**Background**
A flip chip bonder needs a built-in mains power supply unit. It feeds the machine's logic, analogue circuits, valves and drives from one box in the electrical bay. The bay is clean and dry. Installers wire the unit once, and technicians service it in place.

**Goals**
- Outputs at the same time: 5 V 36 A, +12 V 7.5 A, −12 V 7.5 A, 24 V 3.5 A and 36 V 5 A.
- Each output holds its voltage whatever the others draw. Each can be set by at least ±3% from the terminal side with the case closed.
- It runs from 120 or 230 V mains, ±10%, and draws no more than 10 A.
- Bay air is up to 35 °C.
- If the cooling fails, a technician can restore it with hand tools, with the unit still on its shelf.

**Constraints**
- Room over everything that sticks out: 330 mm long, 220 mm deep, 95 mm high. Mass up to 3.5 kg.
- The shelf holds it by four M4 screws from below, on 85 x 255 mm, which enter 8 mm at most.
- Cables arrive on one long side. Warm air must leave on the opposite side, away from the bond head.
- Wires end in M4 ring terminals up to 8 mm wide. Installers tighten them to 1.2 N·m.
- Outputs have reinforced insulation from the mains.
- With covers on, the standard 12 mm test finger touches neither mains parts nor moving parts, and the output terminals stay visible.
- The machine ships with the unit fitted: shocks of 10 g.
- No outside finish that can flake.
- 1,000 units a year, middle price.
- The maker is a sheet-metal and electronics shop. There is no money for injection moulds, and assembly is by hand with ordinary tools.

The designer's answer:

### What the brief works out to

The loads add up to 624 W. I rate the outputs about a tenth higher: 5 V 40 A, two of 12 V 8.3 A, 24 V 4.1 A and 36 V 5.6 A, which is 699 W. I estimate 850 W from the mains, so about 150 W becomes heat.

The worst mains current is at 120 V less 10%: 850 / 108 = 7.9 A. That holds only if the current follows the voltage. A plain rectifier and capacitor, with a power factor near 0.6, would draw 13 A and break the 10 A limit. So the front end gets a boost stage. Its bus must stay above the highest mains peak, 253 x 1.414 = 358 V; I set 390 V and use 600 V switches.

In a 10 g shock, 3 kg pulls with 294 N, or 74 N per shelf screw.

### Five voltages that must not disturb each other

| Choice | Alternative | Why it loses |
|---|---|---|
| Five converters, one per output | One large transformer with five secondaries | One control loop holds one voltage; the others drift with load and cannot be set separately |
| Five upright cards beside a flat front end | Everything on one flat level | The boards cover 60,700 mm². At the brief's limits, less 31 mm for fans and guards and 25 mm for terminals, the floor is 164 x 330 = 54,000 mm² |
| Two 80 mm fans | One | About half the air: an estimated 18 K warming in place of 9 K, and one half of the case poorly swept |
| Aluminium sheet | Steel of equal thickness | The case has about 200 cm³ of metal; steel adds 1.0 kg and takes 3.0 kg to 4.0 kg |

All outputs float, so both 12 V cards are identical; −12 V comes from strapping one card's plus to common.

### Packing the length

Cards stand 32 mm apart. The heat sink takes 26 mm, the board 1.6 mm and the next card's screw heads 3.4 mm, which leaves 1 mm. Five cards take 160 mm and the front-end board 126 mm, so the case is 300 mm long. It is 140 mm deep and 85 mm high, just over the 80 mm fan.

Each card's sink is also its foot. Two screws through the floor hold it, so the cards need no brackets. The foot stops 16 mm from the card because a shelf nut lies 22 mm from the last one. The lowest fin starts 9.6 mm above the underside, clear of an 8 mm shelf screw.

### Moving 150 W out of the far side

The case has 0.16 m² of surface. At about 10 W/m²K it would run 150 / 1.6 = 94 K above the bay, so the air must be driven. It enters through the terminal wall, runs along the cards and fins, and leaves through the fans. I estimate 50 m³/h installed: 150 W / (1.2 kg/m³ x 1005 J/kgK x 0.0139 m³/s) = 9 K. One fan faces the front end and one the cards. Notches along the foot of the terminal board feed the card sinks.

The fans sit outside, on clinched nuts, so they unscrew from outside. Their openings are flat on top, which leaves an 11 mm band of sheet for the leads.

### A case that opens from above

The chassis is 1.9 mm thick, so that 1.6 mm countersunk heads sink flush and the unit sits flat. Cover and end plates are 1.21 mm. The sheet stays bare: nothing flakes, and the screwed joints conduct to earth.

### Terminals that take a screwdriver

Twelve output poles stand in two rows. The 5 V output uses two poles each way, 20 A each on 30 A contacts. At 10 mm pitch with 1.2 mm barriers, 8.8 mm is free for an 8 mm ring. Two steel brackets hold the blocks' ears, 72 mm apart, so 1.2 N·m puts 1.2 / 0.072 = 17 N on each.

Clear covers snap over the outputs. The mains cover is screwed on, because it must need a tool. It is a box that ends 23 mm below the terminal screws, with a slot for each wire up to 3.8 mm thick; 26 of the 294 air holes lie behind it and draw through these slots. A clear pane keeps the trimming tool away from the live boost choke.

### Pieces and how they are made

| Piece | Material | Process and what it asks |
|---|---|---|
| Chassis, cover, end plates | Aluminium 5052-H32 | Turret punch, fold; inside radius one thickness, reliefs beside tabs, clinch nuts for most threads |
| Brackets | Galvanised steel DX51D | Punch, one fold |
| Card and boost sinks | Aluminium 6063-T6 | Extrude, saw, drill, tap; one constant section with open gaps |
| Output lugs, 10 per unit | Brass C260, tinned | Progressive die, worth it at 10,000 a year |
| Output covers | PC V0 | Extrude and saw; no mould |
| Mains cover | PC V0 sheet, 1.5 mm | Turret punch, fold over a hot wire; inside radius one thickness |
| Liner, top film, pane, pads, choke bases | PC V0, silicone, vulcanised fibre | Steel-rule die; flat outlines |
| Separator | G10 laminate | Sawn strip |
| Boards | FR4 | Etch, place, solder |
| Windings | Copper | Wound on bought cores and formers |

Fans, guards, grommets, terminal blocks, cores, power devices, trimmers, headers, screws and clinch parts are bought to catalogue sizes.

### Order of assembly

1. Clinch nuts, standoffs and earth stud. Wind the transformers and chokes.
2. Screw the devices to the sinks and the sinks to their boards, then solder.
3. Join the five cards to the terminal board on a jig with the floor's hole pattern. The 3.8 mm lug holes take up the error.
4. Fit liner and front end, lower the card stack in, and screw it from below.
5. Fit the terminal plate, mains and earth wires, then the fan plate, then the cover with its film glued in.
6. Set the voltages, run at full load, test the insulation, fit the clear covers.

### Verdict on each target

| Target | Verdict |
|---|---|
| Output currents | To be tested; rated at least a tenth above the brief |
| Independent outputs, ±3% setting | To be tested; the trimmers can be reached with the case closed |
| 120 or 230 V mains, 10 A limit | To be tested; 7.9 A expected at 108 V. Inlet wiring is for 13 A |
| 35 °C bay | To be tested. The 5 V sink is hottest, an estimated 85 °C in 40 °C air; a thermostat stops the card at 100 °C |
| Cooling restored on the shelf | Not shown. The fans unscrew from outside and their plugs lie under the cover, which must rise 83 mm to clear the end plates; the 95 mm room leaves 10 mm. The buyer has yet to say whether the bay is open above; if not, the plugs must move outside. The lowest screws of both sit 4 to 7 mm above the shelf, too low for a straight screwdriver if the shelf is wider than the unit, so the fan screws and all the cover's side and wall screws have hexagon sockets. The arm of their 2.5 mm key reaches 1.4 mm below its middle, so over the lowest screws it swings 4.2 - 1.4 = 2.8 mm above the shelf. The cover's one top screw is turned from above |
| Size | Met: 308 x 196 x 85 mm over wall screws, guards and mains cover, within 330 x 220 x 95 mm |
| Mass | Met: 3.0 kg of 3.5 kg |
| Shelf screws | Met: 85 x 255 mm, 8 mm free |
| Air leaves opposite the cables | Met |
| 8 mm ring terminals | Met for the ring: 8.8 mm between barriers. To be tested for its barrel, which has 4 mm of height under the output covers |
| 1.2 N·m on terminals | To be tested |
| Reinforced insulation | Missed with plain wire: film and a 6 mm margin separate the windings at one end, but at the other only the film's 0.4 mm does. The primary needs triple-insulated wire; then to be tested |
| Test finger | To be tested. A mains cover no wider than its block would leave the ring terminals' barrels bare below it and a 5.5 mm cable gap, with live screws 3 mm inside; the finger narrows to 4 mm at its tip. So the cover reaches past barrels that end within 20 mm of the screw, and its wire slots are 3.8 mm wide: the round tip sinks 2 - √(2² - 1.9²) = 1.4 mm into them, less than the 1.5 mm wall. Guard gaps over the blades are 4.4 mm and vents 4 mm |
| Terminals visible | Met: clear covers |
| 10 g shock | To be tested. The boost choke, about 0.2 kg, pulls 20 N on a 180 N tie |
| No flaking finish | Met: no paint; the sheet is bare aluminium, guards and screws are plated |
| 1,000 a year, no moulds, hand tools | Met by the processes above |
| Middle price | Not costed; parts and labour must be priced before release |

Four weak spots remain open:

- The output covers have open ends and can slide along their blocks. They need end stops.
- The lower terminal row is only 20 mm above the shelf and the mains cover ends at 19 mm, so thick cables want the unit at the shelf's edge. I must ask the buyer whether it can stand there.
- The top sheet is 1.8 mm above the cards. A hard push in the middle could reach them, so nothing may be stacked on the unit. The sheet is earthed and the cards are fed with 390 V, so 0.4 mm film like the liner is glued under the sheet above them. Raised beads must still be added to stiffen the sheet.
- Mains filter, rectifier and transformers first work together in the finished unit, so a fault there shows up late. A test rig has to power the front end and each card before they are joined.

design.py (build123d, millimetres) builds the pieces and their assembly, and ends with product, the parts list, where each made piece names the folder of its shop programs. Its other words: bodies: what moves as one, the first standing still; joins: how the copies of a body hold; joints: a tree, each at 0 in the pose drawn; after: joints that move first; holds_by: the pair that keeps a setting, or hand, or load; order: each copy with the way it comes from, and how far; show: about six seconds of the product at work; part_of: the larger machine; in_place: wound, tied or threaded where it sits; yearly: how many are made in a year; spec: the ratings, loads, sizes and flows of such a product; harnesses: wires and cables with their ends, holds and runs, cut to length. Part 1 of 2:

FILE: design.py
"""Five-output 700 W switch-mode power supply of a flip chip bonder."""
import math

from build123d import *


# Case: x runs along the air stream, y from the plain front wall; every inside bend radius is one thickness
W, H = 140, 85
D = 300
T = 1.21  # cover, end plates, lugs
FLOOR = 1.9  # chassis sheet
SKIRT, SEAM = 0.4, 0.3  # walls above the ground; gap between sheets
PLATE_TOP, TOP_W = H - T - SEAM, 139.2  # a push on the top comes down on the end plates
INNER = W / 2 - T  # inner face of an end plate
TAB_W, TAB_L, TAB_HOLE = 7.6, 12, 7
RELIEF, RELIEF_X = 1.8, 66.2
TAB_HIGH, TAB_LOW = 78.6, SKIRT + TAB_W / 2
WALL_TABS = [(-1, TAB_HIGH), (1, TAB_HIGH), (1, TAB_LOW)]  # side, height
TOP_TAB = 40
LIP, LIP_HOLE = 11, 5.4  # chassis flanges; the wall screws' holes are tapped
LIP_NUT = 7.4  # clinch nuts stand 3.6 clear of bend and edge
LIP_Y = {-1: [20, D / 2, D - 20], 1: [60, D - 60]}  # screws on each side
SIDE_LIPS = [(1, D / 2, D - 28)] + [(-1, y, width) for y, width in zip(LIP_Y[-1], (12, 76, 12))]  # side, y, width
MOUNTS = [(x, y) for x in (-42.5, 42.5) for y in (12, 267)]  # M4 from the machine, 8 deep at most
EARTH = (53, 14)
M3, CLEAR, LOOSE, CSK, CSK_HOLE, LOW_HEAD = 3, 3.4, 3.8, 6.2, 4.4, 1.1
CLINCH_M3, CLINCH_M4, STANDOFF_D, STUD_D = 4.4, 5.4, 4.2, 4  # holes of the self-clinching parts

# Fans: the standard 80 mm frame
FAN, FAN_T, FAN_PITCH, FAN_BORE, FAN_FLANGE, FAN_HUB = 80, 25, 71.5, 76, 4, 35
FAN_Y = [D / 2 + y for y in (-78, 78)]
FAN_HOLES = [(y + a * FAN_PITCH / 2, (H + b * FAN_PITCH) / 2) for y in FAN_Y for a in (-1, 1) for b in (-1, 1)]
BORE_TOP = 30  # the plate's openings are flat on top, so that the leads lie on solid sheet
LEAD_Z, LEAD_RUN = 68.5, 77.5
GROMMET, GROMMET_BORE, GROMMET_OD = 12, 8, 16  # its hole passes the fan's plug
GROMMET_Y = [y - FAN / 2 - 9 for y in FAN_Y]
TIES = [(21, 48, 90), (157, 66, 0), (124, LEAD_Z, 0), (88, LEAD_RUN, 0), (54, LEAD_RUN, 0), (29, 48, 90)]  # y, z, angle
TIE_L, TIE_W, TIE_H = 16, 4, 2.8
WIRE, EYE, EYE_ARC, CRANK, CRANK_R, VEE_R = 1.6, 2.6, 280, 45, 3, 8
GUARD_FOOT, GUARD_RISE, WELD_SET = 4.5, 4, 0.3
RINGS = [76, 64, 52, 40, 28]

# Terminal face, as (y, z)
PCB, FLAT_R = 1.6, 1
TERMINAL_X = 62  # front of the terminal board
POLE, POLES = 10, 6
BLOCK_Y, ROWS = 175, [34, 20]
BLOCK_W, BLOCK_BASE, BARRIER_W, BARRIER_H, BEAD, EAR_H, EAR_OUT = 13, 10, 10.5, 20, 3, 8.7, 6
EAR_Y = [BLOCK_Y + s * (POLES * POLE / 2 + EAR_OUT) for s in (-1, 1)]
EARS = [(y, z) for z in ROWS for y in EAR_Y]
INLET, INLET_WINDOW = (68, 42), (32, 9)
INLET_EARS = [(INLET[0] + s * (1.5 * POLE + EAR_OUT), INLET[1]) for s in (-1, 1)]
INLET_EAR, POST, POST_STUD = 2.5, 18, 6
HOOD_L, HOOD_Y, HOOD_T, HOOD_DEPTH = 55, (-23, 9), 1.5, 21.5  # mains cover; it reaches down past the rings' barrels
HOOD_SLOT = (3.8, 15)  # for each wire; narrower than the 4 mm tip of the test finger
SHIELD_L, BEAD_STEP = 63, 0.35
# Half section of an output cover, as x, y, radius; its 0.6 lips lead in at 23 degrees, spread 0.5 and then press 0.15 on the barriers
SHIELD = [(6.3, 0.6, 1.5), (6.3, -2.5, 0), (5.45, -3.75, 0), (5.95, -5, 0), (5.3, -5, 0), (4.75, -3.7, 0), (5.7, -2.35, 0), (5.7, 0, 0.9)]
SEPARATOR = (86, 13, 1)  # it ends below the covers' lips
BRACKET_T, BRACKET_W, BRACKET_TOP, BRACKET_FOOT, BRACKET_HOLE, FOOT_X = 1.52, 9, 51.5, 16, (1, 47.5), 52
BRACKET_SCREWS = [(y + BRACKET_HOLE[0], BRACKET_HOLE[1]) for y in EAR_Y]
WINDOW = [(132, 14, 145, 49), (181.5, 34, 190.5, 45.5), (205, 36, 219, 49), (148, 11, 181.5, 22), (190.5, 11, 219, 22),
          (96, 14, 136, 50.5), (143, 13, 219, 41.5)]  # overlapping rectangles, by their corners
TRIMMERS, TRIMMER, TRIMMER_H, TRIM_ROTOR = [(99.5 + 7.5 * k, 34) for k in range(5)], 6.8, 4.8, 3.8
SIGNALS = [(125.5, 24.5), (125.5, 18)]
VENT, VENT_PITCH = 4, (5.5, 4.8)
VENT_FIELDS = [(169.5, 53.3, 21, 1), (18.25, 58.1, 48, 4), (24, 15, 12, 4), (225, 15, 11, 3)]  # y, z, columns, rows
AIR_NOTCHES, NOTCH_TOP = [(120, 151), (166, 183), (195, 215), (227, 247), (259, 279)], 12.5  # an inlet before each card sink
TERMINAL_BOARD = [(92, 5), *[p for a, b in AIR_NOTCHES for p in ((a, 5), (a, NOTCH_TOP), (b, NOTCH_TOP), (b, 5))],
                  (294, 5), (294, BRACKET_TOP), (134, BRACKET_TOP), (134, 47), (92, 47)]
PANE, PANE_T, LAMP = (92, 38, 134, 64), 1, (101, 43.5)  # a clear pane keeps the trimming tool off the live boost choke
PIN_D = 2.2

# Output cards, as (x, z), parts toward the front wall
VOLTS = [5, 12, 12, 24, 36]
AMPS = {5: 40, 12: 8.3, 24: 4.1, 36: 5.6}
CARD_Y = [163 + 32 * k for k in range(5)]
CARD = [(-60, 2.5), (59.5, 2.5), (59.5, 82), (-40, 82), (-40, 66), (-60, 66)]
SINK_X, SINK_TOP, SINK_H, SINK_WALL, SINK_FOOT, SINK_FIN, FIN_Z = (-60, 42), 22, 26, 4, 16, 1.2, [15, 10.8]
SINK_SCREWS, FLOOR_SCREWS, FLOOR_SCREW_H = [(-55, 7.8), (37, 7.8)], [-38, 28], 10
CARD_DEVICES, SENSOR_X = [-46, -27, 18], 2  # high switch, low switch, rectifier; thermostat
PAD, DEVICE_T, DEVICE_HOLE, LEG_OFF, LEG_PITCH, LEG = 0.3, 5, 18, 2.4, 5.45, 3.4  # JEDEC TO-247
LUG_Z, LUG_H, LUG_FACE, LUG_WALL, LUG_HOLE, LUG_PINS, LUG_PIN_W = [44.5, 9.5], 9, 11.5, 13.5, 7, [6, 12], 3
TRANSFORMER, CHOKE, PWM_SEAT, SENSE_Z = (-4, 48), (30, 52), (-26, 72), 27
PIN_PITCH, HEADER_BEND, PIN_HOLE = 2.54, 4, 1
HEADER_PINS = [PIN_PITCH * k for k in range(-2, 3)]
CORE_A, CORE_C, CORE_D, CORE_E, CORE_F, CORE_Z = 32, 11, 11.5, 23.2, 9.2, 12.5  # E 32/16/11
COIL_L, TUBE_WALL, BUILDS = 20.6, 1, [0, 1.5, 1.9, 4.3, 4.6]  # primary, barrier, secondary and wrap lie between these builds
MARGIN = 6  # tape that keeps the secondary 8 mm from the primary's pins
FORMER_PINS = [(x, 5 * k - 12.5) for x in (-14, 14) for k in range(6)]
CHOKE_CORE, BOOST_CORE, WRAP, BASE_T = (27, 14.5, 11), (47, 24, 18), 2.5, 1  # outside, bore, height
CHOKE_LEADS, BOOST_LEADS = [(-7, -8), (7, -8)], [(0, -10), (0, 10)]
LEAD_D, BOOST_WIRE, LEAD_PLAY = {5: 3.9, 12: 2, 24: 1, 36: 1.1}, 1.4, 0.4  # across the tinned ends

# Front end
FRONT_Z = 8
FRONT_BOARD = [(-64, 7), (38, 7), (38, 25), (56, 25), (56, 133), (-64, 133)]
STANDOFFS = [(-59, 12), (-59, 128), (32, 12), (21, 128), (51, 76)]
LINER = 0.4
WEB_X, WEB_Y, WEB_T, WEB_FINS, FIN, FIN_TOPS = (-61, 25), 70, 6, 30, 1.5, range(32, 69, 6)
SPACER, WEB_H = 3, H - T - FRONT_Z - PCB  # the sink stands clear of the live pads and is screwed to the cover
WEB_SCREWS, TOP_SCREW = [(-58, WEB_Y), (22, WEB_Y)], (-18, WEB_Y)
BOOST_DEVICES, THERMOSTAT_X, BRIDGE_X = [10, -9, -33], -50, 0  # two switches and the diode
DIODE_LEGS = [-LEG_PITCH, LEG_PITCH]
BRIDGE_T, BRIDGE_LEGS, THERMOSTAT_T, THERMOSTAT_LEGS = 4.6, [-12.5, -5, 2.5, 12.5], 1.3, [-PIN_PITCH, PIN_PITCH]
BOOST, PFC_SEAT, MAINS_PADS = (40, 107), (-4, 125), [(40.5, 66.5), (40.5, 56.5)]
STRAP_W, STRAP_T, STRAP_HEAD, STRAP_HOLE = 3.6, 1.2, (6.4, 6.2, 4.6), 4

X, Y, Z = Vector(1, 0, 0), Vector(0, 1, 0), Vector(0, 0, 1)
UP, DOWN = (Align.CENTER, Align.CENTER, Align.MIN), (Align.CENTER, Align.CENTER, Align.MAX)


def span(x0, y0, x1, y1):
    """Corners of a rectangle, anticlockwise."""
    (x0, x1), (y0, y1) = sorted((x0, x1)), sorted((y0, y1))
    return [(x0, y0), (x1, y0), (x1, y1), (x0, y1)]


def poles(count):
    return [POLE * (k - (count - 1) / 2) for k in range(count)]


def at(point, axis):
    return Plane(point, z_dir=axis).location


def relief_z(z):
    """Height of the relief beside a wall tab."""
    return z + math.copysign((TAB_W + RELIEF) / 2, H / 2 - z)


def flange(corner, out, up, width, length, t):
    """A square bend with its leg: the sheet runs along out to the outer corner, then along up."""
    with BuildPart() as leg:
        with BuildSketch(Plane(Vector(corner) + (up - out) * 2 * t, out, out.cross(up))):
            Circle(2 * t)
            Circle(t, mode=Mode.SUBTRACT)
            Rectangle(2 * t, 2 * t, align=(Align.MIN, Align.MAX), mode=Mode.INTERSECT)
            Polygon(span(t, 0, 2 * t, length - 2 * t), align=None)
        extrude(amount=width / 2, both=True)
    return leg.part


def make_cover():
    root = INNER - 2 * T  # where the tabs begin to bend
    with BuildPart() as cover:
        with BuildSketch(Plane.XY.offset(H - T)):
            Rectangle(TOP_W, D - 2 * (H - TAB_HIGH) + TAB_W)
            Rectangle(2 * RELIEF_X, D - 4 * T)
            for side in (-1, 1):
                Polygon(span(side * root, -TOP_TAB / 2, side * W, TOP_TAB / 2), align=None, mode=Mode.SUBTRACT)
            with GridLocations(W, TOP_TAB + RELIEF, 2, 2):
                SlotOverall(W - 2 * RELIEF_X, RELIEF, mode=Mode.SUBTRACT)
        extrude(amount=T)
        add(flange((0, -D / 2, H), -Y, -Z, 2 * RELIEF_X, H - SKIRT, T))
        with BuildSketch(Plane.XZ.offset(D / 2 - T)):
            Polygon(span(-W / 2, SKIRT, W / 2, TAB_HIGH + TAB_W / 2), align=None)
            for side, z in WALL_TABS:
                Polygon(span(side * root, z - TAB_W / 2, side * W, z + TAB_W / 2), align=None, mode=Mode.SUBTRACT)
                with Locations((side * W / 2, relief_z(z))):
                    SlotOverall(W - 2 * RELIEF_X, RELIEF, mode=Mode.SUBTRACT)
        extrude(amount=T)
        add([flange((side * INNER, -D / 2, z), X * side, Y, TAB_W, TAB_L, T) for side, z in WALL_TABS])
        add([flange((side * INNER, 0, H), X * side, -Z, TOP_TAB, TAB_L, T) for side in (-1, 1)])
        seats = [(side, TAB_HOLE - D / 2, z) for side, z in WALL_TABS] + [(side, 0, H - TAB_HOLE) for side in (-1, 1)]
        with Locations([at((side * INNER, y, z), -X * side) for side, y, z in seats]):
            Hole(CLINCH_M3 / 2, T)
        with Locations(at((0, -D / 2, LIP_HOLE), -Y)):
            Hole(LOOSE / 2, T)
        split(bisect_by=Plane.XZ)
        mirror(about=Plane.XZ)
        with Locations(Pos(*TOP_SCREW, H) * Pos(0, -D / 2)):
            CounterSinkHole(CSK_HOLE / 2, CSK / 2, T, 90)
    return cover.part


FLOOR_HOLES = [(x, y - PCB - FLOOR_SCREW_H) for y in CARD_Y for x in FLOOR_SCREWS] + [(FOOT_X, y) for y in EAR_Y]


def make_chassis():
    half = INNER - 2 * FLOOR
    with BuildPart() as chassis:
        with BuildSketch():
            with Locations((0, D / 2)):
                Rectangle(2 * (half - 1), D - 2 * T - 4 * FLOOR)
            for side, y, width in SIDE_LIPS:
                Polygon(span(0, y - width / 2, side * half, y + width / 2), align=None)
            for places, d in ((MOUNTS, CLINCH_M4), (STANDOFFS, STANDOFF_D), ([EARTH], STUD_D)):
                with Locations(places):
                    Circle(d / 2, mode=Mode.SUBTRACT)
        extrude(amount=FLOOR)
        add([flange((side * INNER, y, 0), X * side, Z, width, LIP, FLOOR) for side, y, width in SIDE_LIPS])
        for y, out in ((T, -Y), (D - T, Y)):
            add(flange((0, y, 0), out, Z, 2 * (half - 1), LIP, FLOOR))
            with Locations(at((0, y, LIP_HOLE), out)):
                Hole(M3 / 2, FLOOR)
        with Locations([at((side * INNER, y, LIP_NUT), X) for side in LIP_Y for y in LIP_Y[side]]):
            Hole(CLINCH_M3 / 2, 2 * FLOOR)
        with Locations([at(p, -Z) for p in FLOOR_HOLES]):
            CounterSinkHole(CLEAR / 2, CSK / 2, FLOOR, 90)
    return chassis.part


def plate_screws(side):
    """Where an end plate is screwed to cover and chassis."""
    return ([(y, z) for s, z in WALL_TABS if s == side for y in (TAB_HOLE, D - TAB_HOLE)] + [(D / 2, H - TAB_HOLE)],
            [(y, LIP_NUT) for y in LIP_Y[side]])


PLATE = span(T + SEAM, SKIRT, D - T - SEAM, PLATE_TOP)


def make_fan_plate():
    with BuildSketch() as opening:
        Circle(FAN_BORE / 2)
        split(bisect_by=Plane.XZ.offset(-BORE_TOP))
    with BuildPart() as plate:
        with BuildSketch():
            Polygon(PLATE, align=None)
            with Locations([(y, H / 2) for y in FAN_Y]):
                add(opening.sketch, mode=Mode.SUBTRACT)
            for places, d in ((sum(plate_screws(-1), []), LOOSE), (FAN_HOLES, CLINCH_M3), ([(y, LEAD_Z) for y in GROMMET_Y], GROMMET)):
                with Locations(places):
                    Circle(d / 2, mode=Mode.SUBTRACT)
        extrude(amount=T)
        for y, z, angle in TIES:  # bridges for cable ties
            for level, mode in ((T, Mode.ADD), (0, Mode.SUBTRACT)):
                with BuildSketch(Plane(Pos(y, z, level) * Rot(0, 0, angle) * Rot(90, 0, 0))):
                    Trapezoid(TIE_L, TIE_H, 45, align=(Align.CENTER, Align.MIN))
                extrude(amount=TIE_W / 2, both=True, mode=mode)
    return plate.part


def make_terminal_plate():
    vents = [(y + VENT_PITCH[0] * (i + j % 2 / 2), z + VENT_PITCH[1] * j)
             for y, z, columns, rows in VENT_FIELDS for i in range(columns) for j in range(rows)]
    with BuildPart() as plate:
        with BuildSketch():
            Polygon(PLATE, align=None)
            for corners in WINDOW:
                Polygon(span(*corners), align=None, mode=Mode.SUBTRACT)
            with Locations(INLET):
                Rectangle(*INLET_WINDOW, mode=Mode.SUBTRACT)
            for places, d in ((sum(plate_screws(1), []), LOOSE), (INLET_EARS, CLINCH_M3), (vents, VENT)):
                with Locations(places):
                    Circle(d / 2, mode=Mode.SUBTRACT)
        extrude(amount=T)
    return plate.part


def make_bracket():
    with BuildPart() as bracket:
        add(flange((BRACKET_T, 0, FLOOR), X, Z, BRACKET_W, BRACKET_TOP - FLOOR, BRACKET_T))
        with BuildSketch(Plane.XY.offset(FLOOR)):
            Polygon(span(BRACKET_T - BRACKET_FOOT, -BRACKET_W / 2, -BRACKET_T, BRACKET_W / 2), align=None)
            with Locations((FOOT_X - TERMINAL_X, 0)):
                Circle(CLINCH_M3 / 2, mode=Mode.SUBTRACT)
        extrude(amount=BRACKET_T)
        with Locations([at((0, 0, z), X) for z in ROWS]):
            Hole(CLINCH_M3 / 2)
        with Locations(at((0, *BRACKET_HOLE), X)):
            Hole(CLEAR / 2)
    return bracket.part


# A guard leg runs from an eye toward the hub, turns a right angle and ends in the next eye
GUARD_REACH = FAN_PITCH / math.sqrt(2)
GUARD_SLOPE = GUARD_RISE / math.tan(math.radians(CRANK))


def make_guard():
    knee = GUARD_REACH - GUARD_FOOT - CRANK_R * math.tan(math.radians(CRANK / 2))
    with BuildPart() as leg:
        with BuildLine() as path:
            CenterArc((GUARD_REACH, 0), EYE, 90, -EYE_ARC)
            FilletPolyline((GUARD_REACH, EYE, 0), (knee, EYE, 0), (knee - GUARD_SLOPE, EYE, GUARD_RISE),
                           (EYE + VEE_R, EYE, GUARD_RISE), radius=CRANK_R)
            mirror(about=Plane((0, 0, 0), z_dir=X - Y))
            TangentArc((EYE + VEE_R, EYE, GUARD_RISE), (EYE, EYE + VEE_R, GUARD_RISE), tangent=-X)
        with BuildSketch(Plane(path.wire() @ 0, z_dir=path.wire() % 0)):
            Circle(WIRE / 2)
        sweep(path=path.wire())
    with BuildPart() as guard:
        with PolarLocations(0, 2, 45):
            add(leg.part)
        with Locations((0, 0, GUARD_RISE - WIRE + WELD_SET)):
            for d in RINGS:
                Torus(d / 2, WIRE / 2)
    return guard.part


def make_fan_frame():
    with BuildPart() as frame:
        with BuildSketch(Plane.XZ):  # duct, flared toward both flanges
            Polygon((0, 0), (FAN / 2 + 8, 0), (FAN / 2 + 0.5, FAN_T / 2), (FAN / 2 + 8, FAN_T), (0, FAN_T), align=None)
        revolve(axis=Axis.Z)
        Box(FAN, FAN, FAN_T, align=UP, mode=Mode.INTERSECT)
        with BuildSketch(Plane.XY, Plane.XY.offset(FAN_T - FAN_FLANGE)):
            RectangleRounded(FAN, FAN, 4)
        extrude(amount=FAN_FLANGE)
        with PolarLocations(GUARD_REACH, 4, 45):  # ribbed corner tubes carry the screws' pull
            Cylinder(3.6, FAN_T, align=UP)
            Box(12, 2, FAN_T, align=(Align.MAX, Align.CENTER, Align.MIN))
            Hole(4.3 / 2)
        Hole(FAN_BORE / 2)
        Cylinder(FAN_HUB / 2, 3, align=UP)
        with PolarLocations((FAN_HUB + FAN_BORE) / 4, 4, 55):
            Box((FAN - FAN_HUB) / 2, 4, 3, align=UP)
        with BuildSketch(Plane((-FAN / 2, LEAD_Z - H / 2, 0))):  # keyhole for the leads
            Polygon((0, 0.8), (1, 0.8), (1, -2.4), (2.6, -2.4), (2.6, 2.4), (0, 2.4), align=None)
        extrude(amount=FAN_FLANGE, mode=Mode.SUBTRACT)
    return frame.part


def make_fan_rotor():
    low, high, tip = 3.4, FAN_T - 0.5, FAN_BORE / 2 - 1
    middle = (low + high) / 2
    with BuildPart() as blade:
        for r, lean, half in ((FAN_HUB / 2 - 4, 54, 11), (tip + 2, 30, 18)):
            with BuildSketch(Plane((r, 0, middle), Y.rotate(Axis.X, lean), X)):
                with BuildLine():
                    ThreePointArc((-half, 0), (0, 3), (half, 0))
                    ThreePointArc((half, 0), (0, 2), (-half, 0))
                make_face()
        loft()
        Cylinder(tip, high, align=UP, mode=Mode.INTERSECT)
    with BuildPart() as rotor:
        with Locations((0, 0, middle)):
            Cylinder(FAN_HUB / 2, high - low)
        fillet(rotor.edges().sort_by(Axis.Z)[-1], 1.4)
        with PolarLocations(0, 7):
            add(blade.part)
    return rotor.part


def make_grommet():
    with BuildPart() as grommet:
        with BuildSketch(Plane.XZ):
            with Locations(((GROMMET_OD + GROMMET_BORE) / 4, T / 2)):
                RectangleRounded((GROMMET_OD - GROMMET_BORE) / 2, T + 4, 0.8)
            Polygon(span(GROMMET / 2, 0, GROMMET, T), align=None, mode=Mode.SUBTRACT)
        revolve(axis=Axis.Z)
    return grommet.part


def make_block(count, through_panel=False):
    """Barrier block; its ears lie on the brackets, or on the panel that its spigot passes through."""
    length, ear_z = count * POLE, 0 if through_panel else BRACKET_T
    with BuildPart() as block:
        Box(length + 1.2, BLOCK_W, BLOCK_BASE, align=UP)
        with GridLocations(POLE, 0, count + 1, 1):
            Box(1.2, BARRIER_W - 2 * BEAD_STEP, BARRIER_H, align=UP)
            with Locations((0, 0, BARRIER_H)):  # the bead that the clear cover snaps over
                Box(1.2, BARRIER_W, BEAD, align=DOWN)
        chamfer(block.edges().filter_by(Axis.X).group_by(Axis.Z)[-1], 0.5)
        with BuildSketch(Plane.XY.offset(ear_z)):
            RectangleRounded(length + 2 * EAR_OUT + 7, BARRIER_W, 1)
            with GridLocations(length + 2 * EAR_OUT, 0, 2, 1):
                Circle(CLEAR / 2, mode=Mode.SUBTRACT)
        extrude(amount=INLET_EAR if through_panel else EAR_H - BRACKET_T)
        if through_panel:
            Box(INLET_WINDOW[0] - 1, INLET_WINDOW[1] - 1, 3, align=DOWN)
        with GridLocations(POLE, 0, count, 1):
            add(make_contact(through_panel), mode=Mode.SUBTRACT)
            with Locations((0, 0, BLOCK_BASE)):
                Hole(2, 6)
    return block.part


def make_contact(tab=False):
    with BuildPart() as contact:
        with Locations((0, 0, BLOCK_BASE)):
            Box(7.4, 8.4, 1, align=UP)
            Box(6.3, 6.3, 7, align=DOWN)
            if tab:
                Box(0.8, 6.3, BLOCK_BASE + 11, align=DOWN)  # IEC 61210 tab, on edge for a flag receptacle
            else:
                Cylinder(PIN_D / 2, BLOCK_BASE + LEG, align=DOWN)
            Hole(2, 6)
    return contact.part


SHIELD_SECTION = SHIELD[::-1] + [(-x, y, r) for x, y, r in SHIELD]


def make_output_cover():
    with BuildPart() as shield:
        with BuildSketch(Plane.YZ) as section:
            Polygon([p[:2] for p in SHIELD_SECTION], align=None)
            for x, y, r in SHIELD_SECTION:
                if r:
                    fillet(section.vertices().sort_by_distance((x, y))[0], r)
        extrude(amount=SHIELD_L / 2, both=True)
    return shield.part


def make_input_cover():
    """A box folded from clear sheet, open toward the terminal plate."""
    half, (low, high), bend = HOOD_L / 2, HOOD_Y, 2 * HOOD_T
    with BuildPart() as hood:
        with BuildSketch():
            Polygon(span(bend - half, low + bend, half - bend, high - bend), align=None)
            with Locations([(y - INLET[0], 0) for y, _ in INLET_EARS]):
                Circle(LOOSE / 2, mode=Mode.SUBTRACT)
        extrude(amount=HOOD_T)
        add([flange((0, y, HOOD_T), out, -Z, HOOD_L - 2 * bend, HOOD_DEPTH, HOOD_T) for y, out in ((low, -Y), (high, Y))])
        add([flange((side * half, (low + high) / 2, HOOD_T), X * side, -Z, high - low - 2 * bend, HOOD_DEPTH, HOOD_T) for side in (-1, 1)])
        with BuildSketch(Plane.XZ.offset(-low)):
            with Locations([(x, HOOD_T - HOOD_DEPTH) for x in poles(3)]):
                SlotOverall(2 * HOOD_SLOT[1], HOOD_SLOT[0], 90)
        extrude(amount=2 * HOOD_T, both=True, mode=Mode.SUBTRACT)
    return hood.part


def make_post():
    with BuildPart() as post:
        with BuildSketch():
            RegularPolygon(5.5 / 2, 6, major_radius=False)
        extrude(amount=POST)
        Cylinder(M3 / 2, POST_STUD, align=DOWN)
        with Locations((0, 0, POST)):
            Hole(M3 / 2, 8)
    return post.part


def make_separator():
    with BuildPart() as separator:
        Box(*SEPARATOR, align=(Align.CENTER, Align.MIN, Align.MIN))
    return separator.part


def make_flat(outline, thickness, holes=()):
    """Boards, films and pads; holes are (places, diameter)."""
    with BuildPart() as flat:
        with BuildSketch():
            Polygon(outline, align=None)
            for places, d in holes:
                with Locations(places):
                    Circle(d / 2, mode=Mode.SUBTRACT)
        extrude(amount=thickness)
        fillet([e for e in flat.edges().filter_by(Axis.Z) if any(math.dist(p, tuple(e.center())[:2]) < 0.01 for p in outline)], FLAT_R)
    return flat.part


def legs(places, y, offsets=(-LEG_PITCH, 0, LEG_PITCH)):
    return [(x + dx, y) for x in places for dx in offsets]


def header(seat):
    return legs(seat[:1], seat[1], HEADER_PINS)


def around(centre, places):
    return [(centre[0] + x, centre[1] + y) for x, y in places]


def pad(places, half=10, top=SINK_H):
    return span(min(places) - half, 1, max(places) + half, top), PAD, [([(x, DEVICE_HOLE) for x in places], 3.2)]


CARD_LEG_Z, BOOST_LEG_Y, BRIDGE_LEG_Y = SINK_TOP + PAD + LEG_OFF, WEB_Y + WEB_T / 2 + PAD + LEG_OFF, WEB_Y - WEB_T / 2 - PAD - LEG_OFF
FRONT_LEGS = [*[legs([x], BOOST_LEG_Y) for x in BOOST_DEVICES[:2]], legs(BOOST_DEVICES[2:], BOOST_LEG_Y, DIODE_LEGS),
              legs([THERMOSTAT_X], BOOST_LEG_Y, THERMOSTAT_LEGS), legs([BRIDGE_X], BRIDGE_LEG_Y, [-x for x in BRIDGE_LEGS])]
LUG_X = TERMINAL_X - PCB
LUG_FEET = [(-x, LUG_HOLE - T / 2) for x in LUG_PINS]
LUG_SCREWS = [(y - PCB - LUG_H / 2, z) for y in CARD_Y for z in LUG_Z]
SOCKETS = [(y - PCB - PIN_PITCH / 2, SENSE_Z) for y in CARD_Y]
LEG_HOLE, SENSOR_LEGS = 1.6, legs([SENSOR_X], CARD_LEG_Z, THERMOSTAT_LEGS)
STRAP_SPAN = BOOST_CORE[2] + 2 * WRAP
STRAP_HOLES = around(BOOST, [(s * (STRAP_SPAN + STRAP_T) / 2, 0) for s in (-1, 1)])
CARD_HOLES = [(SINK_SCREWS, CLEAR), ([p for z in LUG_Z for p in around((LUG_X, z), LUG_FEET)], 3.6), (header(PWM_SEAT), PIN_HOLE),
              (legs(CARD_DEVICES, CARD_LEG_Z) + SENSOR_LEGS + around(TRANSFORMER, FORMER_PINS), LEG_HOLE)]
FLATS = {  # outline, thickness, holes
    "liner": (around((0, -1.8), FRONT_BOARD[:2]) + FRONT_BOARD[2:], LINER, [(STANDOFFS, 4.4), (MOUNTS[:1], 8.4)]),
    "pane": (span(*PANE), PANE_T, [([LAMP], 5)]),
    "top_film": (span(-62, 134, 62, 295), LINER),  # keeps the earthed top sheet off the live cards
    "card_pad": pad(CARD_DEVICES + [SENSOR_X]),
    "boost_pad": pad(BOOST_DEVICES + [THERMOSTAT_X]),
    "bridge_pad": pad([BRIDGE_X], 18, 29),
    "choke_base": (span(-13, -13, 13, 13), BASE_T, [(CHOKE_LEADS, LEAD_D[5] + LEAD_PLAY)]),
    "boost_base": (span(-11, -16, 11, 16), BASE_T, [(BOOST_LEADS, CLEAR)]),
    **{f"card_{v}": (CARD, PCB, CARD_HOLES + [(around(CHOKE, CHOKE_LEADS), LEAD_D[v] + LEAD_PLAY)]) for v in AMPS},
    "control_card": (span(-15, 0.5, 15, 23.5), PCB, [(header((0, HEADER_BEND)), PIN_HOLE)]),
    "front_board": (FRONT_BOARD, PCB, [(STANDOFFS + WEB_SCREWS, CLEAR), (around(BOOST, BOOST_LEADS), BOOST_WIRE + LEAD_PLAY),
                                       (sum(FRONT_LEGS, []), LEG_HOLE), (MAINS_PADS, 2.2), (header(PFC_SEAT), PIN_HOLE),
                                       (STRAP_HOLES, STRAP_HOLE), (MOUNTS[:1], 5)]),
    "terminal_board": (TERMINAL_BOARD, PCB, [(LUG_SCREWS, LOOSE), (BRACKET_SCREWS, CLEAR), (EARS, CLINCH_M3 + 0.1),
                                             ([(BLOCK_Y + y, z) for y in poles(POLES) for z in ROWS], PIN_D + 0.3)]),
}

# Card sink: foot, fins and the device shelf, cut back from the live legs; as (z, height above the card)
SINK_SECTION = [(FLOOR, 0), (SINK_TOP - 2.5, 0), (SINK_TOP, 2.5), (SINK_TOP, SINK_H), (SINK_TOP - SINK_WALL, SINK_H), (SINK_TOP - SINK_WALL, SINK_WALL),
                *[p for z in FIN_Z for p in ((z, SINK_WALL), (z, SINK_H), (z - SINK_FIN, SINK_H), (z - SINK_FIN, SINK_WALL))],
                (FLOOR + SINK_WALL, SINK_WALL), (FLOOR + SINK_WALL, SINK_FOOT), (FLOOR, SINK_FOOT)]


def make_card_sink():
    with BuildPart() as sink:
        with BuildSketch(Plane.YZ.offset(SINK_X[0])):
            Polygon(SINK_SECTION, align=None)
        extrude(amount=SINK_X[1] - SINK_X[0])
        with Locations(SINK_SCREWS, [at((x, SINK_TOP, DEVICE_HOLE), Y) for x in CARD_DEVICES + [SENSOR_X]],
                       [at((x, FLOOR, FLOOR_SCREW_H), Y) for x in FLOOR_SCREWS]):
            Hole(M3 / 2, SINK_WALL)
    return sink.part


# Front-end sink: a web with seven fins a side above the devices
WEB_HALF = [(WEB_T / 2, SPACER), *[p for z in FIN_TOPS for p in ((WEB_T / 2, z - FIN), (WEB_FINS / 2, z - FIN), (WEB_FINS / 2, z), (WEB_T / 2, z))],
            (WEB_T / 2, WEB_H)]
WEB_SECTION = WEB_HALF + [(-y, z) for y, z in WEB_HALF[::-1]]
WEB_TAP = 7


def make_front_sink():
    with BuildPart() as sink:
        with BuildSketch(Plane.YZ.offset(WEB_X[0])):
            Polygon(WEB_SECTION, align=None)
        extrude(amount=WEB_X[1] - WEB_X[0])
        with Locations([at((x, 0, DEVICE_HOLE), Y) for x in BOOST_DEVICES + [THERMOSTAT_X, BRIDGE_X]]):
            Hole(M3 / 2)
        with Locations([(x, 0, SPACER) for x, _ in WEB_SCREWS], (TOP_SCREW[0], 0, WEB_H)):
            Hole(M3 / 2, WEB_TAP)
            Hole(2.5 / 2, WEB_TAP + 2)
    return sink.part


def make_device(width=15.9, thick=DEVICE_T, offsets=(-LEG_PITCH, 0, LEG_PITCH), below=15, above=6, tab=None):
    """Upright power package, its back on y = 0, its body below and above its hole; TO-247 unless told otherwise."""
    with BuildPart() as device:
        with BuildSketch(Plane.XZ):
            Polygon(span(-width / 2, DEVICE_HOLE - below, width / 2, DEVICE_HOLE + above), align=None)
            with Locations((0, DEVICE_HOLE)):
                Circle(1.8, mode=Mode.SUBTRACT)
        extrude(amount=-thick)
        if tab:
            with Locations((0, tab, DEVICE_HOLE)):
                Box(width, thick, 8, align=(Align.CENTER, Align.MIN, Align.CENTER), mode=Mode.SUBTRACT)
        with Locations([(x, LEG_OFF, -LEG) for x in offsets]):
            Box(1.2, 0.6, LEG + DEVICE_HOLE - below, align=UP)
    return device.part


def make_lug():
    with BuildPart() as lug:
        add(flange((0, LUG_HOLE, LUG_H / 2), X, -Y, LUG_H, LUG_FACE, T))
        with BuildSketch(Plane.XZ.offset(-LUG_HOLE)):
            Polygon(span(-LUG_WALL, 0, -2 * T, LUG_H), align=None)
            with Locations([(-x, -LEG / 2) for x in LUG_PINS]):
                Rectangle(LUG_PIN_W, LEG)
        extrude(amount=T)
        with Locations(at((0, 0, LUG_H / 2), -X)):
            Hole(CLINCH_M3 / 2)
    return lug.part


def make_trimmer():
    with BuildPart() as trimmer:
        Box(TRIMMER, TRIMMER, TRIMMER_H, align=UP)
        fillet(trimmer.edges().filter_by(Axis.Z), 0.5)
        with Locations((0, 0, TRIMMER_H)):
            Hole(TRIM_ROTOR / 2 + 0.1, 2)
            with PolarLocations(2.7, 11, -45, 297):  # scale
                Box(0.8, 0.25, 0.3, mode=Mode.SUBTRACT)
    return trimmer.part


def make_trimmer_rotor():
    with BuildPart() as rotor:
        Cylinder(TRIM_ROTOR / 2, 1.9, align=DOWN)
        with PolarLocations(0, 2, 0, 180):
            Box(2.8, 0.6, 2, mode=Mode.SUBTRACT)
    return rotor.part


def make_signal_header():
    with BuildPart() as plug:
        Box(12, 5, 6, align=UP)
        offset(amount=-0.6, openings=plug.faces().sort_by(Axis.Z)[-1])
        with GridLocations(2, 2, 5, 2):
            Box(0.5, 0.5, 5, align=UP)
    return plug.part


def make_socket():
    with BuildPart() as socket:
        Box(PIN_PITCH, 3 * PIN_PITCH, 7.5, align=DOWN)
        with Locations((0, 0, -1)), GridLocations(0, PIN_PITCH, 1, 3):
            Box(1, 1, 7, align=DOWN, mode=Mode.SUBTRACT)
    return socket.part


def make_header():
    """Right-angle pin header: it stands on a board and carries a control card upright."""
    with BuildPart() as strip:
        Box(len(HEADER_PINS) * PIN_PITCH, PIN_PITCH, PIN_PITCH, align=UP)
        with Locations([(x, 0, HEADER_BEND) for x in HEADER_PINS]):
            Box(0.64, 0.64, HEADER_BEND + LEG, align=DOWN)
            Box(0.64, PIN_PITCH / 2 + LEG, 0.64, align=(Align.CENTER, Align.MIN, Align.CENTER))
    return strip.part


def make_core_half():
    with BuildPart() as core:
        with BuildSketch():
            Polygon(span(0, -CORE_A / 2, CORE_A / 2, CORE_A / 2), align=None)
            for side in (-1, 1):
                Polygon(span(0, side * CORE_F / 2, CORE_D, side * CORE_E / 2), align=None, mode=Mode.SUBTRACT)
        extrude(amount=CORE_C / 2, both=True)
    return core.part


def coil_section(build):
    return CORE_F + 2 * (TUBE_WALL + build), CORE_C + 2 * (TUBE_WALL + build), TUBE_WALL + build


def make_former():
    with BuildPart() as former:
        with BuildSketch(Plane.YZ):
            RectangleRounded(*coil_section(0))
        extrude(amount=COIL_L / 2)
        with BuildSketch(Plane.YZ.offset(COIL_L / 2)):
            RectangleRounded(CORE_E - 0.6, 2 * CORE_Z - 1, 2)
        extrude(amount=0.9)
        with BuildSketch(Plane.XY.offset(-CORE_Z)):  # pin rail, on which the core lies
            Polygon(span(COIL_L / 2, -15, 17, 15), align=None)
        extrude(amount=CORE_Z - CORE_C / 2)
        Box(2 * CORE_D, CORE_F + 0.4, CORE_C + 0.4, mode=Mode.SUBTRACT)
        mirror(about=Plane.YZ)
        with Locations([(x, y, -CORE_Z) for x, y in FORMER_PINS]):
            Cylinder(0.6, LEG, align=DOWN)
    return former.part


def make_coil(layer, start=0, end=COIL_L):  # turns, here and on the ring cores, are drawn as one solid shell
    with BuildPart() as coil:
        with BuildSketch(Plane.YZ.offset(start - COIL_L / 2)):
            RectangleRounded(*coil_section(BUILDS[layer + 1]))
            RectangleRounded(*coil_section(BUILDS[layer]), mode=Mode.SUBTRACT)
        extrude(amount=end - start)
    return coil.part


def make_ring_core(size, wrap=0):
    outside, bore, height = size
    with BuildPart() as ring:
        with BuildSketch(Plane.XZ):
            with Locations(((outside + bore) / 4, 0)):
                RectangleRounded((outside - bore) / 2 + 2 * wrap, height + 2 * wrap, 1 + wrap)
        revolve(axis=Axis.Z)
    return ring.part


CHOKE_Z, BOOST_Z = BASE_T + WRAP + CHOKE_CORE[2] / 2, BASE_T + 2 + BOOST_CORE[0] / 2  # core centres above the board


def make_ring_winding(size, height, stand, leads, lead_d):
    """The turns round a ring core and their two leads; stand points away from the board, which lies height below."""
    with BuildPart() as winding:
        add(make_ring_core(size, WRAP))
        seat = Plane(stand * (BASE_T - height), Y.cross(stand), stand)
        split(bisect_by=seat)
        with BuildSketch(seat.offset(-BASE_T - LEG)):
            with Locations(leads):
                Circle(lead_d / 2)
        extrude(amount=BASE_T + LEG + 3)
        add(make_ring_core(size), mode=Mode.SUBTRACT)
        with Locations((0, -size[0] / 2 - WRAP / 2)):  # first and last turn stand apart at the rim
            Box(2, WRAP + 1, size[2] - 3, mode=Mode.SUBTRACT)
    return winding.part


def make_strap():
    """Cable tie through the boost choke's bore and round the board under it."""
    top = BOOST_Z - math.sqrt((BOOST_CORE[1] / 2 - WRAP) ** 2 - (STRAP_W / 2) ** 2)
    with BuildSketch() as bundle:
        Polygon(span(-STRAP_SPAN / 2, -PCB, STRAP_SPAN / 2, top), align=None)
        fillet(bundle.vertices().group_by(Axis.Y)[-1], 1 + WRAP)
    with BuildPart() as strap:
        with BuildSketch(Plane.XZ):
            offset(bundle.sketch, STRAP_T)
            add(bundle.sketch, mode=Mode.SUBTRACT)
        extrude(amount=STRAP_W / 2, both=True)
        with Locations((0, 0, top + STRAP_T / 2)):
            Box(*STRAP_HEAD, align=UP)
    return strap.part


def make_screw(length, d=M3, head=(5.5, 2.2), washers=(), countersunk=0, key=0):
    """Cross-recessed screw, or one with a hexagon socket for a key; its captive washers are (diameter, thickness);
    countersunk is the height of such a head."""
    with BuildPart() as screw:
        z = 0
        for across, thick in washers:
            with Locations((0, 0, z)):
                Cylinder(across / 2, thick, align=UP)
            z += thick
        with Locations((0, 0, z)):
            Cylinder(d / 2, length, align=DOWN)
            if countersunk:
                Cone(CSK / 2 - countersunk, CSK / 2, countersunk, align=DOWN)
                Cylinder(3, length, align=DOWN, mode=Mode.INTERSECT)
            else:
                Cylinder(head[0] / 2, head[1], align=UP)
                fillet(screw.edges().sort_by(Axis.Z)[-1], 0.3 if key else 0.7 * head[1])
                z += head[1]
        chamfer(screw.edges().sort_by(Axis.Z)[0], 0.3)
        if key:
            with BuildSketch(Plane.XY.offset(z)):
                RegularPolygon(key / 2, 6, major_radius=False)
            extrude(amount=-d / 2, mode=Mode.SUBTRACT)
        else:
            with BuildSketch(Plane.XZ, Plane.YZ):
                Polygon((-d / 6, z - d / 2), (d / 6, z - d / 2), (0.55 * d, z), (-0.55 * d, z), align=None)
            extrude(amount=d / 8, both=True, mode=Mode.SUBTRACT)
    return screw.part


def make_round(steps, bore=0):  # flush heads, knurls and teeth are left off
    """Clinch parts and washers; steps are (diameter, from, to)."""
    with BuildPart() as part:
        for d, z0, z1 in steps:
            with Locations((0, 0, z0)):
                Cylinder(d / 2, z1 - z0, align=UP)
        if bore:
            Hole(bore / 2)
    return part.part


def make_nut(d, flats, height):
    with BuildPart() as nut:
        with BuildSketch():
            RegularPolygon(flats / 2, 6, major_radius=False)
            Circle(d / 2, mode=Mode.SUBTRACT)
        extrude(amount=height)
    return nut.part


def facing(x, y=0, z=0):
    """A place on a face across the air stream: its x runs along the case, its z toward the terminals."""
    return Pos(x, y, z) * Plane.YZ.location

SEMS = [(6, 0.5), (5.2, 0.7)]  # plain and spring washer

if __name__ == "__main__":
    flat = {name: make_flat(*sizes) for name, sizes in FLATS.items()}
    short_sems, sems, long_sems = (make_screw(length, washers=SEMS) for length in (6, 8, 10))
    sunk, low_sunk = make_screw(6, countersunk=(CSK - M3) / 2), make_screw(6, countersunk=LOW_HEAD)
    # The lowest of these sit just above the shelf, where only an angled key can turn them
    fan_screw = make_screw(30, head=(5.5, 3), key=2.5)
    cover_screw, wall_screw = (make_screw(length, head=(5.5, 3), washers=SEMS, key=2.5) for length in (8, 6))
    terminal_screw, block_screw = make_screw(6, 4, (7, 2.6)), make_screw(12, washers=SEMS)
    clinch = make_round([(CLINCH_M3, -1, 0), (4, 0, 2)], M3)
    frame, rotor, guard, grommet = make_fan_frame(), make_fan_rotor(), make_guard(), make_grommet()
    block, pin, tab, bracket, lug = make_block(POLES), make_contact(), make_contact(True), make_bracket(), make_lug()
    sink, device, former, core = make_card_sink(), make_device(), make_former(), make_core_half()
    moulded = make_device(15.8, below=15.5, above=5.5)  # TO-3P(N)IS: no live metal on its back or near its screw
    thermostat = make_device(10.2, 4.5, THERMOSTAT_LEGS, above=3, tab=THERMOSTAT_T)
    primary, barrier, margin, secondary, wrap = make_coil(0), make_coil(1), make_coil(2, end=MARGIN), make_coil(2, MARGIN), make_coil(3)
    ring_core, winding = make_ring_core(CHOKE_CORE), {v: make_ring_winding(CHOKE_CORE, CHOKE_Z, Z, CHOKE_LEADS, LEAD_D[v]) for v in AMPS}

    fans = [facing(-W / 2 - FAN_T, y, H / 2) for y in FAN_Y]
    blocks, inlet = [facing(TERMINAL_X, BLOCK_Y, z) for z in ROWS], facing(W / 2, *INLET)
    outlets, inlets = [b * Pos(x, 0) for b in blocks for x in poles(POLES)], [inlet * Pos(x, 0) for x in poles(3)]
    cards = [Pos(0, y, 0) * Plane.XZ.location for y in CARD_Y]
    tops = [card * Pos(0, 0, PCB) for card in cards]
    coils, chokes = [top * Pos(*TRANSFORMER, CORE_Z) for top in tops], [top * Pos(*CHOKE, CHOKE_Z) for top in tops]
    controls = [top * Pos(*PWM_SEAT) for top in tops] + [Pos(*PFC_SEAT, FRONT_Z + PCB)]
    upright = Pos(0, PIN_PITCH / 2 + PCB) * Plane.XZ.location
    web = Pos(0, WEB_Y, FRONT_Z + PCB)
    seat, boost = web * Pos(0, WEB_T / 2 + PAD), Pos(*BOOST, FRONT_Z + PCB + BOOST_Z) * Rot(0, -90, 0)

    assembly = Compound(children=[
        Pos() * make_chassis(),  # Chassis-1
        Pos(0, D / 2, 0) * make_cover(),  # Cover-1
        Pos(0, 0, H - T - LINER) * flat["top_film"],  # Top film-1
        facing(-W / 2) * make_fan_plate(),  # Fan plate-1
        facing(INNER) * make_terminal_plate(),  # Terminal plate-1
        *[at((0, y, LIP_HOLE), out) * wall_screw for y, out in ((0, -Y), (D, Y))],  # Wall screw
        Pos(*TOP_SCREW, H) * low_sunk,  # Top screw-1
        *[at((s * W / 2, *p), X * s) * cover_screw for s in (-1, 1) for p in plate_screws(s)[0]],  # Cover screw
        *[at((s * W / 2, *p), X * s) * short_sems for s in (-1, 1) for p in plate_screws(s)[1]],  # Plate screw
        *[at(p, -Z) * sunk for p in FLOOR_HOLES],  # Floor screw
        *[at((s * (INNER - T), *p), -X * s) * clinch for s in (-1, 1) for p in plate_screws(s)[0]],  # Cover nut
        *[at((s * (INNER - FLOOR), *p), -X * s) * clinch for s in (-1, 1) for p in plate_screws(s)[1]],  # Chassis nut
        *[facing(-INNER, *p) * clinch for p in FAN_HOLES],  # Fan nut
        *[at((x, *p), -X) * clinch for x, ears in ((TERMINAL_X, EARS), (INNER, INLET_EARS)) for p in ears],  # Block nut
        *[Pos(FOOT_X, y, FLOOR + BRACKET_T) * clinch for y in EAR_Y],  # Foot nut
        *[at((LUG_X - T, *p), -X) * clinch for p in LUG_SCREWS],  # Lug nut
        *[Pos(*p, FLOOR) * make_round([(CLINCH_M4, -0.9, 0), (7.9, 0, 2)], 4) for p in MOUNTS],  # Mounting nut
        *[Pos(*p) * make_round([(STANDOFF_D, 0, FRONT_Z)], M3) for p in STANDOFFS],  # Standoff
        Pos(*EARTH) * make_round([(STUD_D, 0, 10)]),  # Earth stud-1
        *[Pos(*EARTH, FLOOR + z) * make_round([(8, 0, 0.5)], 4.3) for z in (0, 1.3)],  # Toothed washer
        Pos(*EARTH, FLOOR + 1.8) * make_nut(4, 7, 3.2),  # Earth nut-1
        *[fan * frame for fan in fans],  # Fan frame
        *[fan * rotor for fan in fans],  # Fan rotor
        *[fan * Rot(0, 180, 0) * Pos(0, 0, WIRE / 2) * guard for fan in fans],  # Fan guard
        *[at((-W / 2 - FAN_T - WIRE, *p), -X) * fan_screw for p in FAN_HOLES],  # Fan screw
        *[facing(-W / 2, y, LEAD_Z) * grommet for y in GROMMET_Y],  # Grommet
        facing(LUG_X) * flat["terminal_board"],  # Terminal board-1
        facing(TERMINAL_X) * flat["pane"],  # Window pane-1
        *[facing(LUG_X, *p) * make_socket() for p in SOCKETS],  # Sense socket
        *[facing(TERMINAL_X, *p) * make_trimmer() for p in TRIMMERS],  # Trimmer
        *[facing(TERMINAL_X + TRIMMER_H, *p) * make_trimmer_rotor() for p in TRIMMERS],  # Trimmer rotor
        *[facing(TERMINAL_X, *p) * make_signal_header() for p in SIGNALS],  # Signal header
        *[Pos(TERMINAL_X, y) * bracket for y in EAR_Y],  # Bracket
        *[facing(TERMINAL_X + BRACKET_T, *p) * sems for p in BRACKET_SCREWS],  # Bracket screw
        *[at((LUG_X, *p), -X) * make_nut(M3, 5.5, 2.4) for p in BRACKET_SCREWS],  # Bracket nut
        *[place * block for place in blocks],  # Output block
        *[place * pin for place in outlets],  # Output contact
        inlet * make_block(3, True),  # Input block-1
        *[place * tab for place in inlets],  # Input contact
        *[place * Pos(0, 0, BLOCK_BASE + 1) * terminal_screw for place in outlets + inlets],  # Terminal screw
        *[facing(TERMINAL_X + EAR_H, *p) * block_screw for p in EARS],  # Block screw
        *[facing(W / 2 + INLET_EAR, *p) * make_post() for p in INLET_EARS],  # Input post
        *[place * Pos(0, 0, BARRIER_H) * make_output_cover() for place in blocks],  # Output cover
        inlet * Pos(0, 0, INLET_EAR + POST) * make_input_cover(),  # Input cover-1
        *[facing(W / 2 + INLET_EAR + POST + HOOD_T, *p) * sems for p in INLET_EARS],  # Post screw
        Pos(TERMINAL_X + BRACKET_T, BLOCK_Y, ROWS[1] + BLOCK_W / 2) * Rot(0, 0, -90) * make_separator(),  # Separator-1
        cards[0] * flat["card_5"],  # Output card 5V-1
        *[card * flat["card_12"] for card in cards[1:3]],  # Output card 12V
        cards[3] * flat["card_24"],  # Output card 24V-1
        cards[4] * flat["card_36"],  # Output card 36V-1
        *[top * sink for top in tops],  # Card heat sink
        *[top * Pos(0, SINK_TOP + PAD) * Rot(90, 0, 0) * flat["card_pad"] for top in tops],  # Card thermal pad
        *[top * Pos(x, SINK_TOP + PAD) * moulded for top in tops for x in CARD_DEVICES[:2]],  # Forward MOSFET
        tops[0] * Pos(CARD_DEVICES[2], SINK_TOP + PAD) * device,  # Schottky rectifier-1
        *[top * Pos(CARD_DEVICES[2], SINK_TOP + PAD) * device for top in tops[1:]],  # Fast rectifier
        *[top * at((x, SINK_TOP + PAD + DEVICE_T, DEVICE_HOLE), Y) * long_sems for top in tops for x in CARD_DEVICES],  # Device screw
        *[top * Pos(SENSOR_X, SINK_TOP + PAD) * thermostat for top in tops],  # Card thermostat
        *[top * at((SENSOR_X, SINK_TOP + PAD + THERMOSTAT_T, DEVICE_HOLE), Y) * sems for top in tops],  # Thermostat screw
        *[card * at(p, -Z) * sems for card in cards for p in SINK_SCREWS],  # Sink screw
        *[coil * former for coil in coils],  # Coil former
        *[coil * Rot(0, 0, a) * core for coil in coils for a in (0, 180)],  # Core half
        *[coil * primary for coil in coils],  # Primary winding
        *[coil * barrier for coil in coils],  # Winding barrier
        *[coil * margin for coil in coils],  # Winding margin
        *[coil * wrap for coil in coils],  # Winding wrap
        coils[0] * secondary,  # Secondary winding 5V-1
        *[coil * secondary for coil in coils[1:3]],  # Secondary winding 12V
        coils[3] * secondary,  # Secondary winding 24V-1
        coils[4] * secondary,  # Secondary winding 36V-1
        *[choke * ring_core for choke in chokes],  # Choke core
        chokes[0] * winding[5],  # Choke winding 5V-1
        *[choke * winding[12] for choke in chokes[1:3]],  # Choke winding 12V
        chokes[3] * winding[24],  # Choke winding 24V-1
        chokes[4] * winding[36],  # Choke winding 36V-1
        *[top * Pos(*CHOKE) * flat["choke_base"] for top in tops],  # Choke base
        *[top * Pos(LUG_X, z) * lug for top in tops for z in LUG_Z],  # Output lug
        *[facing(TERMINAL_X, *p) * sems for p in LUG_SCREWS],  # Lug screw
        Pos(0, 0, FLOOR) * flat["liner"],  # Liner-1
        Pos(0, 0, FRONT_Z) * flat["front_board"],  # Front end board-1
        *[Pos(*p, FRONT_Z + PCB) * sems for p in STANDOFFS],  # Board screw
        web * make_front_sink(),  # Boost heat sink-1
        *[Pos(*p, FRONT_Z + PCB) * make_round([(6, 0, SPACER)], 3.2) for p in WEB_SCREWS],  # Sink spacer
        *[at((*p, FRONT_Z), -Z) * block_screw for p in WEB_SCREWS],  # Spacer screw
        web * Pos(0, -WEB_T / 2) * Rot(90, 0, 0) * flat["bridge_pad"],  # Bridge thermal pad-1
        seat * Rot(90, 0, 0) * flat["boost_pad"],  # Boost thermal pad-1
        *[seat * Pos(x, 0) * moulded for x in BOOST_DEVICES[:2]],  # Boost MOSFET
        seat * Pos(BOOST_DEVICES[2], 0) * make_device(15.8, offsets=DIODE_LEGS, below=15.5, above=5.5),  # Boost diode-1
        seat * Pos(THERMOSTAT_X, 0) * thermostat,  # Thermostat-1
        web * Pos(BRIDGE_X, -WEB_T / 2 - PAD) * Rot(0, 0, 180) * make_device(30, BRIDGE_T, BRIDGE_LEGS, 11, 9),  # Bridge rectifier-1
        *[seat * at((x, DEVICE_T, DEVICE_HOLE), Y) * long_sems for x in BOOST_DEVICES],  # Device screw
        web * at((BRIDGE_X, -WEB_T / 2 - PAD - BRIDGE_T, DEVICE_HOLE), -Y) * long_sems,  # Device screw-19
        seat * at((THERMOSTAT_X, THERMOSTAT_T, DEVICE_HOLE), Y) * sems,  # Thermostat screw-6
        boost * make_ring_core(BOOST_CORE),  # Boost core-1
        boost * make_ring_winding(BOOST_CORE, BOOST_Z, X, BOOST_LEADS, BOOST_WIRE),  # Boost winding-1
        Pos(*BOOST, FRONT_Z + PCB) * flat["boost_base"],  # Boost base-1
        Pos(*BOOST, FRONT_Z + PCB) * make_strap(),  # Choke tie-1
        *[place * make_header() for place in controls],  # Control header
        *[place * upright * flat["control_card"] for place in controls[:5]],  # PWM card
        controls[5] * upright * flat["control_card"],  # PFC card-1
    ])


def copies(name, last, first=1):
    return [f"{name}-{k}" for k in range(first, last + 1)]


def made(folder, material, finish, **more):
    return {"folder": folder, "material": material, "finish": finish, **more}


def unit(name, material, finish, grams, **more):
    return {"bought": name, "material": material, "finish": finish, "grams": grams, **more}


def thread(male, d, start, end):
    return [{"male": male, "d": d, "pitch": {3: 0.5, 4: 0.7}[d], "from": [0, 0, start], "to": [0, 0, end]}]


def sems_screw(length, finish="nickel"):
    return unit(f"pan head sems screw M3x{length}, cross recess, spring and plain washer", "steel", finish, 0.9,
                threads=thread(True, M3, 0, sum(t for _, t in SEMS) - length))


def clinch_nut(kind):
    return unit(f"miniature self-clinching nut M3, {kind}, for a {CLINCH_M3} hole", "stainless steel", "stainless steel", 0.2,
                threads=thread(False, M3, 2, -1))


def put(names, way=None, travel=30):
    return {"put": [names] if isinstance(names, str) else names, **({"from": way, "travel": travel} if way else {})}


def wound(name):
    return {"put": [name], "in_place": "wound"}


def variant(k):
    return f"{VOLTS[k - 1]}V-{VOLTS[:k].count(VOLTS[k - 1])}"


def card_build(k):
    """Joins and steps of output card k, counted from 1."""
    kind = variant(k)
    card, choke, base, former = f"Output card {kind}", f"Choke winding {kind}", f"Choke base-{k}", f"Coil former-{k}"
    layers = [f"Primary winding-{k}", f"Winding barrier-{k}", f"Winding margin-{k}", f"Secondary winding {kind}", f"Winding wrap-{k}"]
    cores, lugs, screws, devices = (copies(name, 2 * k, 2 * k - 1) for name in ("Core half", "Output lug", "Sink screw", "Forward MOSFET"))
    devices += [f"Fast rectifier-{k - 1}" if k > 1 else "Schottky rectifier-1", f"Card thermostat-{k}"]
    strip, control = f"Control header-{k}", f"PWM card-{k}"
    joins = [[name, card, "solder"] for name in devices + lugs + [former, choke, strip]] + [[strip, control, "solder"]]
    joins += [[name, former, "solder"] for name in layers[::3]]  # by lead-outs to its pins that are not drawn
    joins += [[a, b, "glue"] for a, b in (*zip(layers[1:], layers), (choke, f"Choke core-{k}"))]  # wound tight and varnished
    joins += [[a, b, "glue"] for a, b in (cores, (cores[0], former), (choke, base), (base, card))]
    steps = [{"group": f"sink {k}", "steps": [put(f"Card heat sink-{k}"), put(f"Card thermal pad-{k}", Z), put(devices, Z),
                                              put(copies("Device screw", 3 * k, 3 * k - 2) + [f"Thermostat screw-{k}"], Z)]},
             {"group": f"transformer {k}", "steps": [put(former), *map(wound, layers), put(cores[0], X), put(cores[1], -X)]},
             {"group": f"choke {k}", "steps": [put(f"Choke core-{k}"), wound(choke), put(base, Y)]},
             *[{"group": lug, "steps": [put(lug), put(nut, -X)]} for lug, nut in zip(lugs, copies("Lug nut", 2 * k, 2 * k - 1))],
             {"group": f"control {k}", "steps": [put(control), put(strip, -Z)]},
             {"group": f"card {k}", "steps": [put(card), put(f"@sink {k}", -Y), put(screws, Y), put(f"@transformer {k}", -Y, 40),
                                              put(f"@choke {k}", -Y, 40), *[put(f"@{lug}", -Y, 40) for lug in lugs], put(f"@control {k}", -Y, 40)]}]
    return joins, steps


def block_build(name, contacts, screws):
    return [[c, name, "press"] for c in contacts], [{"group": name, "steps": [put(name), put(contacts, X, 40), put(screws, X)]}]
